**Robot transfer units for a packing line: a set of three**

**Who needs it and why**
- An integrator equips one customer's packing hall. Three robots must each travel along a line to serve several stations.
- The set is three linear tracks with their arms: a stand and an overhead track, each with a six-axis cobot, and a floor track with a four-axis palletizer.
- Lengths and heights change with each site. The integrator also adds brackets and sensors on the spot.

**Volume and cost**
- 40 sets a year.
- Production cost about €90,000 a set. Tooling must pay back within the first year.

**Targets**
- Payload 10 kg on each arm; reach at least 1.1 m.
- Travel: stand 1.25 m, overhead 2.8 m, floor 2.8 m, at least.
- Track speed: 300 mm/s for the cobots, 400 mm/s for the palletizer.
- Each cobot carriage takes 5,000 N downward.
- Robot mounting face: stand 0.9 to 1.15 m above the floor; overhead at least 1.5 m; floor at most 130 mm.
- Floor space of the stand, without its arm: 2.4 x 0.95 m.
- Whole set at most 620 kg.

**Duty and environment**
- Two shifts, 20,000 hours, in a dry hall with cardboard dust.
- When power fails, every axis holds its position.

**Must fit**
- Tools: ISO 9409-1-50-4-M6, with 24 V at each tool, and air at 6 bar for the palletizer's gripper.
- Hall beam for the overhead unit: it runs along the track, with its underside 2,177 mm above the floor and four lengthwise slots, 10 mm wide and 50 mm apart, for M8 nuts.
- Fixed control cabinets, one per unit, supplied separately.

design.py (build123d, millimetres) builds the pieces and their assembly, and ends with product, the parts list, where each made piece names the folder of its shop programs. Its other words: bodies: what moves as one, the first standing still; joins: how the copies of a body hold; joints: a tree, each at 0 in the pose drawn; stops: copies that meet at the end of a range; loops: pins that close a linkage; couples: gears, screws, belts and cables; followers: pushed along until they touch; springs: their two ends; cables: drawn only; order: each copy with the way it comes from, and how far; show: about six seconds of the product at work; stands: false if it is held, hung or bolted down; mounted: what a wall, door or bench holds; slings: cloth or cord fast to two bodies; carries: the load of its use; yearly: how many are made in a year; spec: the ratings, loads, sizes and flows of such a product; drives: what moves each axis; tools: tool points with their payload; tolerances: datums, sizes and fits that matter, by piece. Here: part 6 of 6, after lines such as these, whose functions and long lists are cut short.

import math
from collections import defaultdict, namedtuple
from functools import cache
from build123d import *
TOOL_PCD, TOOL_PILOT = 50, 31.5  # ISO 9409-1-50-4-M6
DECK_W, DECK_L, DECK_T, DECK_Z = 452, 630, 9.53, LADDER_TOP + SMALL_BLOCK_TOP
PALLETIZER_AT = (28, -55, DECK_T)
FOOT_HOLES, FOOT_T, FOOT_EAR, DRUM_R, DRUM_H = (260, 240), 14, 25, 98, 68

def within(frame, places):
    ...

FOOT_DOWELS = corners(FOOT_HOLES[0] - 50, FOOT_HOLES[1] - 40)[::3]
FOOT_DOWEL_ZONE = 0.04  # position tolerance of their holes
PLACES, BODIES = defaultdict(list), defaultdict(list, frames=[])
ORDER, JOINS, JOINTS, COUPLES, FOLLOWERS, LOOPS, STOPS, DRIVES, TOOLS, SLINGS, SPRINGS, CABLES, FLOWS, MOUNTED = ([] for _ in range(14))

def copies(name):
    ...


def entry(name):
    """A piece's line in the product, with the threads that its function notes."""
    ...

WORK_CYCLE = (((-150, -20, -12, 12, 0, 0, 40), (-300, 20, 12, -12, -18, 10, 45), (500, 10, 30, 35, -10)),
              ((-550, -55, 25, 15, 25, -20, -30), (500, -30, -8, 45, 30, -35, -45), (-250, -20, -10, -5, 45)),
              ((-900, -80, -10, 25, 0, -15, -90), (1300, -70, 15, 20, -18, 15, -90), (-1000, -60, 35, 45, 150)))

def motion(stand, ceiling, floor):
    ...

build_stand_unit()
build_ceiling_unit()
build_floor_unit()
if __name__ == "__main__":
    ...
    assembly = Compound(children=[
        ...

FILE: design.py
        *copies("Gearbox"),  # Gearbox
        *copies("Gearbox output"),  # Gearbox output
        *copies("Gearbox input"),  # Gearbox input
        *copies("Track motor"),  # Track motor
        *copies("Track motor rotor"),  # Track motor rotor
        *copies("Carriage plate"),  # Carriage plate
        *copies("Striker"),  # Striker
        *copies("Adapter"),  # Adapter
        *copies("Dowel 6x16"),  # Dowel 6x16
        *copies("Cobot base"),  # Cobot base
        *copies("Base plug"),  # Base plug
        *copies("Tow arm"),  # Tow arm
        *copies("Tow plate"),  # Tow plate
        *copies("Tube plug"),  # Tube plug
        *copies("Stand chain"),  # Stand chain
        *copies("Supply plug"),  # Supply plug
        *copies("Shoulder housing"),  # Shoulder housing
        *copies("Large motor can"),  # Large motor can
        *copies("Large stator"),  # Large stator
        *copies("Grommet"),  # Grommet
        *copies("Large rotor shaft"),  # Large rotor shaft
        *copies("Large rotor"),  # Large rotor
        *copies("Large end shield"),  # Large end shield
        *copies("Large reducer case"),  # Large reducer case
        *copies("Large reducer output"),  # Large reducer output
        *copies("Large wave generator"),  # Large wave generator
        *copies("Large seal"),  # Large seal
        *copies("Large output flange"),  # Large output flange
        *copies("Dowel 4x8"),  # Dowel 4x8
        *copies("Large cable tube"),  # Large cable tube
        *copies("Large brake"),  # Large brake
        *copies("Large brake disc"),  # Large brake disc
        *copies("Large encoder hub"),  # Large encoder hub
        *copies("Bearing 6804 outer"),  # Bearing 6804 outer
        *copies("Bearing 6804 inner"),  # Bearing 6804 inner
        *copies("Large motor encoder ring"),  # Large motor encoder ring
        *copies("Board carrier"),  # Board carrier
        *copies("Large driver board"),  # Large driver board
        *copies("Large output encoder ring"),  # Large output encoder ring
        *copies("Large band"),  # Large band
        *copies("Lower cone"),  # Lower cone
        *copies("Arm tube"),  # Arm tube
        *copies("Upper cone"),  # Upper cone
        *copies("Tube pin"),  # Tube pin
        *copies("Elbow housing"),  # Elbow housing
        *copies("Medium motor can"),  # Medium motor can
        *copies("Medium stator"),  # Medium stator
        *copies("Medium rotor shaft"),  # Medium rotor shaft
        *copies("Medium rotor"),  # Medium rotor
        *copies("Medium end shield"),  # Medium end shield
        *copies("Medium reducer case"),  # Medium reducer case
        *copies("Medium reducer output"),  # Medium reducer output
        *copies("Medium wave generator"),  # Medium wave generator
        *copies("Medium seal"),  # Medium seal
        *copies("Medium output flange"),  # Medium output flange
        *copies("Medium cable tube"),  # Medium cable tube
        *copies("Medium brake"),  # Medium brake
        *copies("Medium brake disc"),  # Medium brake disc
        *copies("Medium motor encoder ring"),  # Medium motor encoder ring
        *copies("Medium output encoder ring"),  # Medium output encoder ring
        *copies("Medium band"),  # Medium band
        *copies("Roll housing"),  # Roll housing
        *copies("Roll motor can"),  # Roll motor can
        *copies("Small stator"),  # Small stator
        *copies("Small rotor shaft"),  # Small rotor shaft
        *copies("Small rotor"),  # Small rotor
        *copies("Small end shield"),  # Small end shield
        *copies("Roll reducer case"),  # Roll reducer case
        *copies("Roll reducer output"),  # Roll reducer output
        *copies("Roll wave generator"),  # Roll wave generator
        *copies("Roll seal"),  # Roll seal
        *copies("Roll output flange"),  # Roll output flange
        *copies("Small cable tube"),  # Small cable tube
        *copies("Small brake"),  # Small brake
        *copies("Small brake disc"),  # Small brake disc
        *copies("Small encoder hub"),  # Small encoder hub
        *copies("Bearing 6802 outer"),  # Bearing 6802 outer
        *copies("Bearing 6802 inner"),  # Bearing 6802 inner
        *copies("Small motor encoder ring"),  # Small motor encoder ring
        *copies("Driver board"),  # Driver board
        *copies("Small output encoder ring"),  # Small output encoder ring
        *copies("Forearm"),  # Forearm
        *copies("Roll band"),  # Roll band
        *copies("Wrist housing"),  # Wrist housing
        *copies("Small motor can"),  # Small motor can
        *copies("Small reducer case"),  # Small reducer case
        *copies("Small reducer output"),  # Small reducer output
        *copies("Small wave generator"),  # Small wave generator
        *copies("Small seal"),  # Small seal
        *copies("Small output flange"),  # Small output flange
        *copies("Small band"),  # Small band
        *copies("Tool flange"),  # Tool flange
        *copies("Socket bezel"),  # Socket bezel
        *copies("Tool socket"),  # Tool socket
        *copies("Shoulder cap"),  # Shoulder cap
        *copies("Elbow cap"),  # Elbow cap
        *copies("Roll cap"),  # Roll cap
        *copies("Wrist cap"),  # Wrist cap
        *copies("Cockpit cap"),  # Cockpit cap
        *copies("Keypad"),  # Keypad
        *copies("Insert M3"),  # Insert M3
        *copies("Tool board"),  # Tool board
        *copies("Ceiling beam"),  # Ceiling beam
        *copies("Hanger"),  # Hanger
        *copies("Ceiling outrigger"),  # Ceiling outrigger
        *copies("Post"),  # Post
        *copies("Tray arm"),  # Tray arm
        *copies("Stringer"),  # Stringer
        *copies("Long tray"),  # Long tray
        *copies("Short tray"),  # Short tray
        *copies("Ceiling rail"),  # Ceiling rail
        *copies("Ceiling belt"),  # Ceiling belt
        *copies("Grey bumper"),  # Grey bumper
        *copies("Tow bracket"),  # Tow bracket
        *copies("Ceiling chain"),  # Ceiling chain
        *copies("Ladder side"),  # Ladder side
        *copies("Rung"),  # Rung
        *copies("Floor foot"),  # Floor foot
        *copies("Hammer nut M5"),  # Hammer nut M5
        *copies("Hammer nut M3"),  # Hammer nut M3
        *copies("Floor rail"),  # Floor rail
        *copies("Small guide block"),  # Small guide block
        *copies("Drive member"),  # Drive member
        *copies("Sensor bracket"),  # Sensor bracket
        *copies("Angle gearbox"),  # Angle gearbox
        *copies("Angle gearbox output"),  # Angle gearbox output
        *copies("Angle gearbox input"),  # Angle gearbox input
        *copies("Lock washer"),  # Lock washer
        *copies("Ring terminal"),  # Ring terminal
        *copies("Small pulley block"),  # Small pulley block
        *copies("Small pulley"),  # Small pulley
        *copies("Cross shaft"),  # Cross shaft
        *copies("Bearing 6000NR outer"),  # Bearing 6000NR outer
        *copies("Bearing 6000NR inner"),  # Bearing 6000NR inner
        *copies("Small key"),  # Small key
        *copies("Snap ring 10"),  # Snap ring 10
        *copies("Stop plate"),  # Stop plate
        *copies("Buffer"),  # Buffer
        *copies("Idler member"),  # Idler member
        *copies("Idler axle"),  # Idler axle
        *copies("Floor servo"),  # Floor servo
        *copies("Floor servo rotor"),  # Floor servo rotor
        *copies("Trough"),  # Trough
        *copies("Washer M5"),  # Washer M5
        *copies("Floor belt"),  # Floor belt
        *copies("Belt jaw"),  # Belt jaw
        *copies("Belt pad"),  # Belt pad
        *copies("Deck"),  # Deck
        *copies("Jack block"),  # Jack block
        *copies("Thin nut M6"),  # Thin nut M6
        *copies("Floor chain"),  # Floor chain
        *copies("Floor supply plug"),  # Floor supply plug
        *copies("Nut M5"),  # Nut M5
        *copies("Palletizer base"),  # Palletizer base
        *copies("Connector box"),  # Connector box
        *copies("Lead grommet"),  # Lead grommet
        *copies("Stop pad"),  # Stop pad
        *copies("Pawl"),  # Pawl
        *copies("Bush 16"),  # Bush 16
        *copies("Dowel 12x20"),  # Dowel 12x20
        *copies("Rod pin"),  # Rod pin
        *copies("Connector lid"),  # Connector lid
        *copies("Harness plug"),  # Harness plug
        *copies("Swing reducer case"),  # Swing reducer case
        *copies("Swing reducer output"),  # Swing reducer output
        *copies("Swing reducer input"),  # Swing reducer input
        *copies("Turntable"),  # Turntable
        *copies("Motor stool"),  # Motor stool
        *copies("Saddle"),  # Saddle
        *copies("Far cheek"),  # Far cheek
        *copies("Arm reducer case"),  # Arm reducer case
        *copies("Arm reducer output"),  # Arm reducer output
        *copies("Arm reducer input"),  # Arm reducer input
        *copies("Lower arm"),  # Lower arm
        *copies("Bush 10"),  # Bush 10
        *copies("Near cheek"),  # Near cheek
        *copies("Crank"),  # Crank
        *copies("Crank stop"),  # Crank stop
        *copies("Arm servo"),  # Arm servo
        *copies("Arm servo rotor"),  # Arm servo rotor
        *copies("Arm grommet"),  # Arm grommet
        *copies("Channel cover"),  # Channel cover
        *copies("Blanking screw"),  # Blanking screw
        *copies("Bush 25"),  # Bush 25
        *copies("Upper arm"),  # Upper arm
        *copies("Bush 20"),  # Bush 20
        *copies("Cup spacer"),  # Cup spacer
        *copies("Cone spacer"),  # Cone spacer
        *copies("Bearing 32004 outer"),  # Bearing 32004 outer
        *copies("Bearing 32004 inner"),  # Bearing 32004 inner
        *copies("Arm cover"),  # Arm cover
        *copies("Elbow pin"),  # Elbow pin
        *copies("Elbow sleeve"),  # Elbow sleeve
        *copies("Wrist rod"),  # Wrist rod
        *copies("Bell crank"),  # Bell crank
        *copies("Rod spacer"),  # Rod spacer

        *copies("Levelling rod"),  # Levelling rod
        *copies("Wrist"),  # Wrist
        *copies("Air coupling"),  # Air coupling
        *copies("Wrist reducer case"),  # Wrist reducer case
        *copies("Wrist reducer output"),  # Wrist reducer output
        *copies("Wrist reducer input"),  # Wrist reducer input
        *copies("Wrist servo"),  # Wrist servo
        *copies("Wrist servo rotor"),  # Wrist servo rotor
        *copies("Tool plate"),  # Tool plate
        *copies("Wrist pin"),  # Wrist pin
        *copies("Snap ring 20"),  # Snap ring 20
        *copies("Bowed link"),  # Bowed link
        *copies("Link pin"),  # Link pin
        *copies("Balancer tube"),  # Balancer tube
        *copies("Trunnion"),  # Trunnion
        *copies("Balancer lid"),  # Balancer lid
        *copies("Bush 15.875"),  # Bush 15.875
        *copies("Balancer spring"),  # Balancer spring
        *copies("Piston"),  # Piston
        *copies("Wear band"),  # Wear band
        *copies("Piston rod"),  # Piston rod
        *copies("Thin nut M10"),  # Thin nut M10
        *copies("Clevis"),  # Clevis
        *copies("Balancer bar"),  # Balancer bar
        *copies("Balancer bracket"),  # Balancer bracket
        *copies("Clevis pin"),  # Clevis pin
        *copies("Button screw M3x6"),  # Button screw M3x6
        *copies("Button screw M3x8"),  # Button screw M3x8
        *copies("Button screw M4x8"),  # Button screw M4x8
        *copies("Button screw M4x10"),  # Button screw M4x10
        *copies("Button screw M4x12"),  # Button screw M4x12
        *copies("Button screw M5x6"),  # Button screw M5x6
        *copies("Button screw M5x8"),  # Button screw M5x8
        *copies("Button screw M5x12"),  # Button screw M5x12
        *copies("Button screw M5x18"),  # Button screw M5x18
        *copies("Button screw M5x35"),  # Button screw M5x35
        *copies("Button screw M6x12"),  # Button screw M6x12
        *copies("Button screw M8x14"),  # Button screw M8x14
        *copies("Button screw M8x16"),  # Button screw M8x16
        *copies("Button screw M8x20"),  # Button screw M8x20
        *copies("Cap screw M3x6"),  # Cap screw M3x6
        *copies("Cap screw M3x10"),  # Cap screw M3x10
        *copies("Cap screw M3x16"),  # Cap screw M3x16
        *copies("Cap screw M3x20"),  # Cap screw M3x20
        *copies("Cap screw M3x25"),  # Cap screw M3x25
        *copies("Cap screw M3x35"),  # Cap screw M3x35
        *copies("Cap screw M3x40"),  # Cap screw M3x40
        *copies("Cap screw M3x45"),  # Cap screw M3x45
        *copies("Cap screw M3x55"),  # Cap screw M3x55
        *copies("Cap screw M4x8"),  # Cap screw M4x8
        *copies("Cap screw M4x10"),  # Cap screw M4x10
        *copies("Cap screw M4x12"),  # Cap screw M4x12
        *copies("Cap screw M4x14"),  # Cap screw M4x14
        *copies("Cap screw M4x16"),  # Cap screw M4x16
        *copies("Cap screw M4x25"),  # Cap screw M4x25
        *copies("Cap screw M4x30"),  # Cap screw M4x30
        *copies("Cap screw M4x40"),  # Cap screw M4x40
        *copies("Cap screw M4x45"),  # Cap screw M4x45
        *copies("Cap screw M4x60"),  # Cap screw M4x60
        *copies("Cap screw M5x8"),  # Cap screw M5x8
        *copies("Cap screw M5x10"),  # Cap screw M5x10
        *copies("Cap screw M5x16"),  # Cap screw M5x16
        *copies("Cap screw M5x20"),  # Cap screw M5x20
        *copies("Cap screw M5x25"),  # Cap screw M5x25
        *copies("Cap screw M5x45"),  # Cap screw M5x45
        *copies("Cap screw M5x90"),  # Cap screw M5x90
        *copies("Cap screw M6x12"),  # Cap screw M6x12
        *copies("Cap screw M6x16"),  # Cap screw M6x16
        *copies("Cap screw M6x20"),  # Cap screw M6x20
        *copies("Cap screw M6x25"),  # Cap screw M6x25
        *copies("Cap screw M6x65"),  # Cap screw M6x65
        *copies("Cap screw M8x16"),  # Cap screw M8x16
        *copies("Cap screw M8x20"),  # Cap screw M8x20
        *copies("Cap screw M8x25"),  # Cap screw M8x25
        *copies("Cap screw M8x35"),  # Cap screw M8x35
        *copies("Cap screw M8x40"),  # Cap screw M8x40
        *copies("Cap screw M8x45"),  # Cap screw M8x45
        *copies("Cap screw M8x80"),  # Cap screw M8x80
        *copies("Cap screw M8x150"),  # Cap screw M8x150
        *copies("Cap screw M8x180"),  # Cap screw M8x180
        *copies("Cap screw M8x200"),  # Cap screw M8x200
        *copies("Countersunk screw M3x8"),  # Countersunk screw M3x8
        *copies("Countersunk screw M4x16"),  # Countersunk screw M4x16
        *copies("Countersunk screw M5x16"),  # Countersunk screw M5x16
        *copies("Countersunk screw M5x20"),  # Countersunk screw M5x20
        *copies("Countersunk screw M6x16"),  # Countersunk screw M6x16
        *copies("Countersunk screw M6x20"),  # Countersunk screw M6x20
        *copies("Countersunk screw M6x25"),  # Countersunk screw M6x25
        *copies("Countersunk screw M6x35"),  # Countersunk screw M6x35
        *copies("Countersunk screw M6x55"),  # Countersunk screw M6x55
        *copies("Countersunk screw M8x20"),  # Countersunk screw M8x20
        *copies("Countersunk screw M8x40"),  # Countersunk screw M8x40
        *copies("Countersunk screw M8x70"),  # Countersunk screw M8x70
        *copies("Countersunk screw M10x30"),  # Countersunk screw M10x30
        *copies("Set screw M3x5"),  # Set screw M3x5
        *copies("Set screw M6x8"),  # Set screw M6x8
        *copies("Set screw M6x12"),  # Set screw M6x12
        *copies("Set screw M6x20"),  # Set screw M6x20
        *copies("Set screw M6x40"),  # Set screw M6x40
        *copies("Set screw M8x12"),  # Set screw M8x12
    ])

product = {
    "name": "Robot transfer units: stand, ceiling and floor track with their arms",
    "yearly": 40,
    "pieces": {name: entry(name) for name in PLACES},
    "bodies": BODIES,
    # Every screw in an arm, a carriage or a drive is set with medium thread locker.
    "joins": JOINS,
    # The arms' ranges are their own; the controllers' safety zones keep them off beams, trays and each other
    "joints": JOINTS,
    "stops": STOPS,  # the deck meets two buffers at each end, of which one is named
    "loops": LOOPS,
    "followers": FOLLOWERS,
    "couples": COUPLES,
    # Rated output is motor torque x ratio x efficiency; the worst standing load follows in brackets.
    #   cobot tracks 3.8 N m x 5 x 0.96 on a pitch radius of 33.1; floor track 0.64 N m x 10 x 0.8 on 12.7
    #   cobot axes 1 and 2: 3.65 x 121 x 0.77 (300 N m); axis 3: 1.5 x 121 x 0.77 (123 N m); axes 4 to 6: 0.58 x 101 x 0.77 (16 N m)
    #   palletizer S: 1.27 x 201 x 0.8; L and U: 1.27 x 161 x 0.8 (with the parallelograms closed, 127 and 85 N m; the balancer cuts L to 77)
    "drives": DRIVES,
    "tools": TOOLS,
    "slings": SLINGS,  # energy chains of hinged links, screwed down at both ends; they roll over and never come taut
    "springs": SPRINGS,
    # Electrics. Each unit has a control cabinet of its own, which is left out; its cables end at the chain's fixed end, beside the track's motor and under the sensors.
    # Each rail has its breaker in the cabinet, and each amplifier trips on its motor's overload.
    # The cobot units carry only extra-low voltage. On the floor unit an earth core in each cable reaches each servo's frame,
    #   and the ladder and the palletizer have an earth screw each.
    # Rails of a cobot unit; the first four run through the chain to the base plug, and from board to board through the hollow shafts
    #   48 V 30 A   motor bus, 60 A at the peak, on two single wires: 6 mm2 in the chain, 4 mm2 with XT60 plugs to axis 3, 1.5 mm2 with XT30 plugs beyond.
    #               A brake chopper (54 V, 1.5 kW) lies in the cabinet on the arm's side of the contactors; each board has its DC link and a suppressor diode.
    #   48 V 2 A    AUX, in the six-core signal lead beside the CAN pair. Each board makes 5 V 0.5 A of it for encoder heads and torque sensor, and of that 3.3 V 0.15 A.
    #               The tool board also makes 24 V 1 A, switched and fused, for the tool socket (4 mm lead), and reads the keypad (3 mm lead).
    #   48 V 1 A    GATES, in the signal lead; each driver board makes 12 V 0.1 A of it for its gate drivers
    #   48 V 2 A    BRAKES, in the signal lead; it feeds the six brakes and enables the gate drivers
    #   48 V 10 A   stepper drive in the cabinet, by a 9 mm cable to the track motor (7.5 A), with its encoder and brake
    # Rails of the floor unit, and of all three
    #   200 V 10 A  five servo amplifiers: a 7 mm cable to the floor servo, and four motor and four encoder cables in the chain to the harness plug,
    #               from which four 8 mm hybrid leads (phases, brake, serial encoder) reach the palletizer's servos (8.5 A peak)
    #   24 V 2 A    the gripper's supply and signals, by a 5 mm lead to the socket on the wrist; its air goes the same way in a 6 mm hose
    #   24 V 5 A    cabinet supply for the brakes of track motors and servos, and by 4 mm leads for the six end sensors, which switch PNP inputs
    # Cobot joints: the board's bridge drives the motor by three wires, each on two contacts (2 x 23 A for 29 A on axes 1 to 3, 2 x 8.5 A for 7.5 A beyond).
    #   Its low-side switch releases the brake by a 2 mm lead that also carries the winding's thermistor, and another 2 mm lead comes from the reducer's torque sensor.
    #   Two differential heads read the motor's and the output's nonius ring, whose fields die away within 2 mm.
    # Stop: the button on each cabinet opens two contactors in the motor supplies, and cuts GATES, BRAKES and the 24 V of the brakes.
    #   No motor can feed these rails, so the bridges go dead and the spring-applied brakes close.
    #   The cell's fence or scanner, which the user supplies, lies in the same circuit.
    "cables": CABLES,
    "order": ORDER,
    "tolerances": {name: {"features": [{"at": hole.position, "position": FOOT_DOWEL_ZONE} for hole in within(middle, FOOT_DOWELS)]}
                   for name, middle in (("Deck", Pos(*PALLETIZER_AT[:2], DECK_T / 2)), ("Palletizer base", Pos(0, 0, FOOT_T / 2)))},
    "stands": False,
    "mounted": MOUNTED,  # the floor anchors and the overhead beams belong to the building
    "show": [{"move": motion(*poses), "seconds": 2} for poses in WORK_CYCLE],
    "carries": [{"on": [tool["on"]], "newtons": round(9.81 * tool["payload_kg"])} for tool in TOOLS],
    "spec": {"grams": 505000,
             "loads": [{"on": f"Carriage plate-{n}", "newtons": 5000, "way": [0, 0, -1]} for n in (1, 2)],
             "flows": FLOWS,  # the gripper's air, where it leaves its hose
             "mates": [[tool["on"], f"PCD {TOOL_PCD}"] for tool in TOOLS]},
}
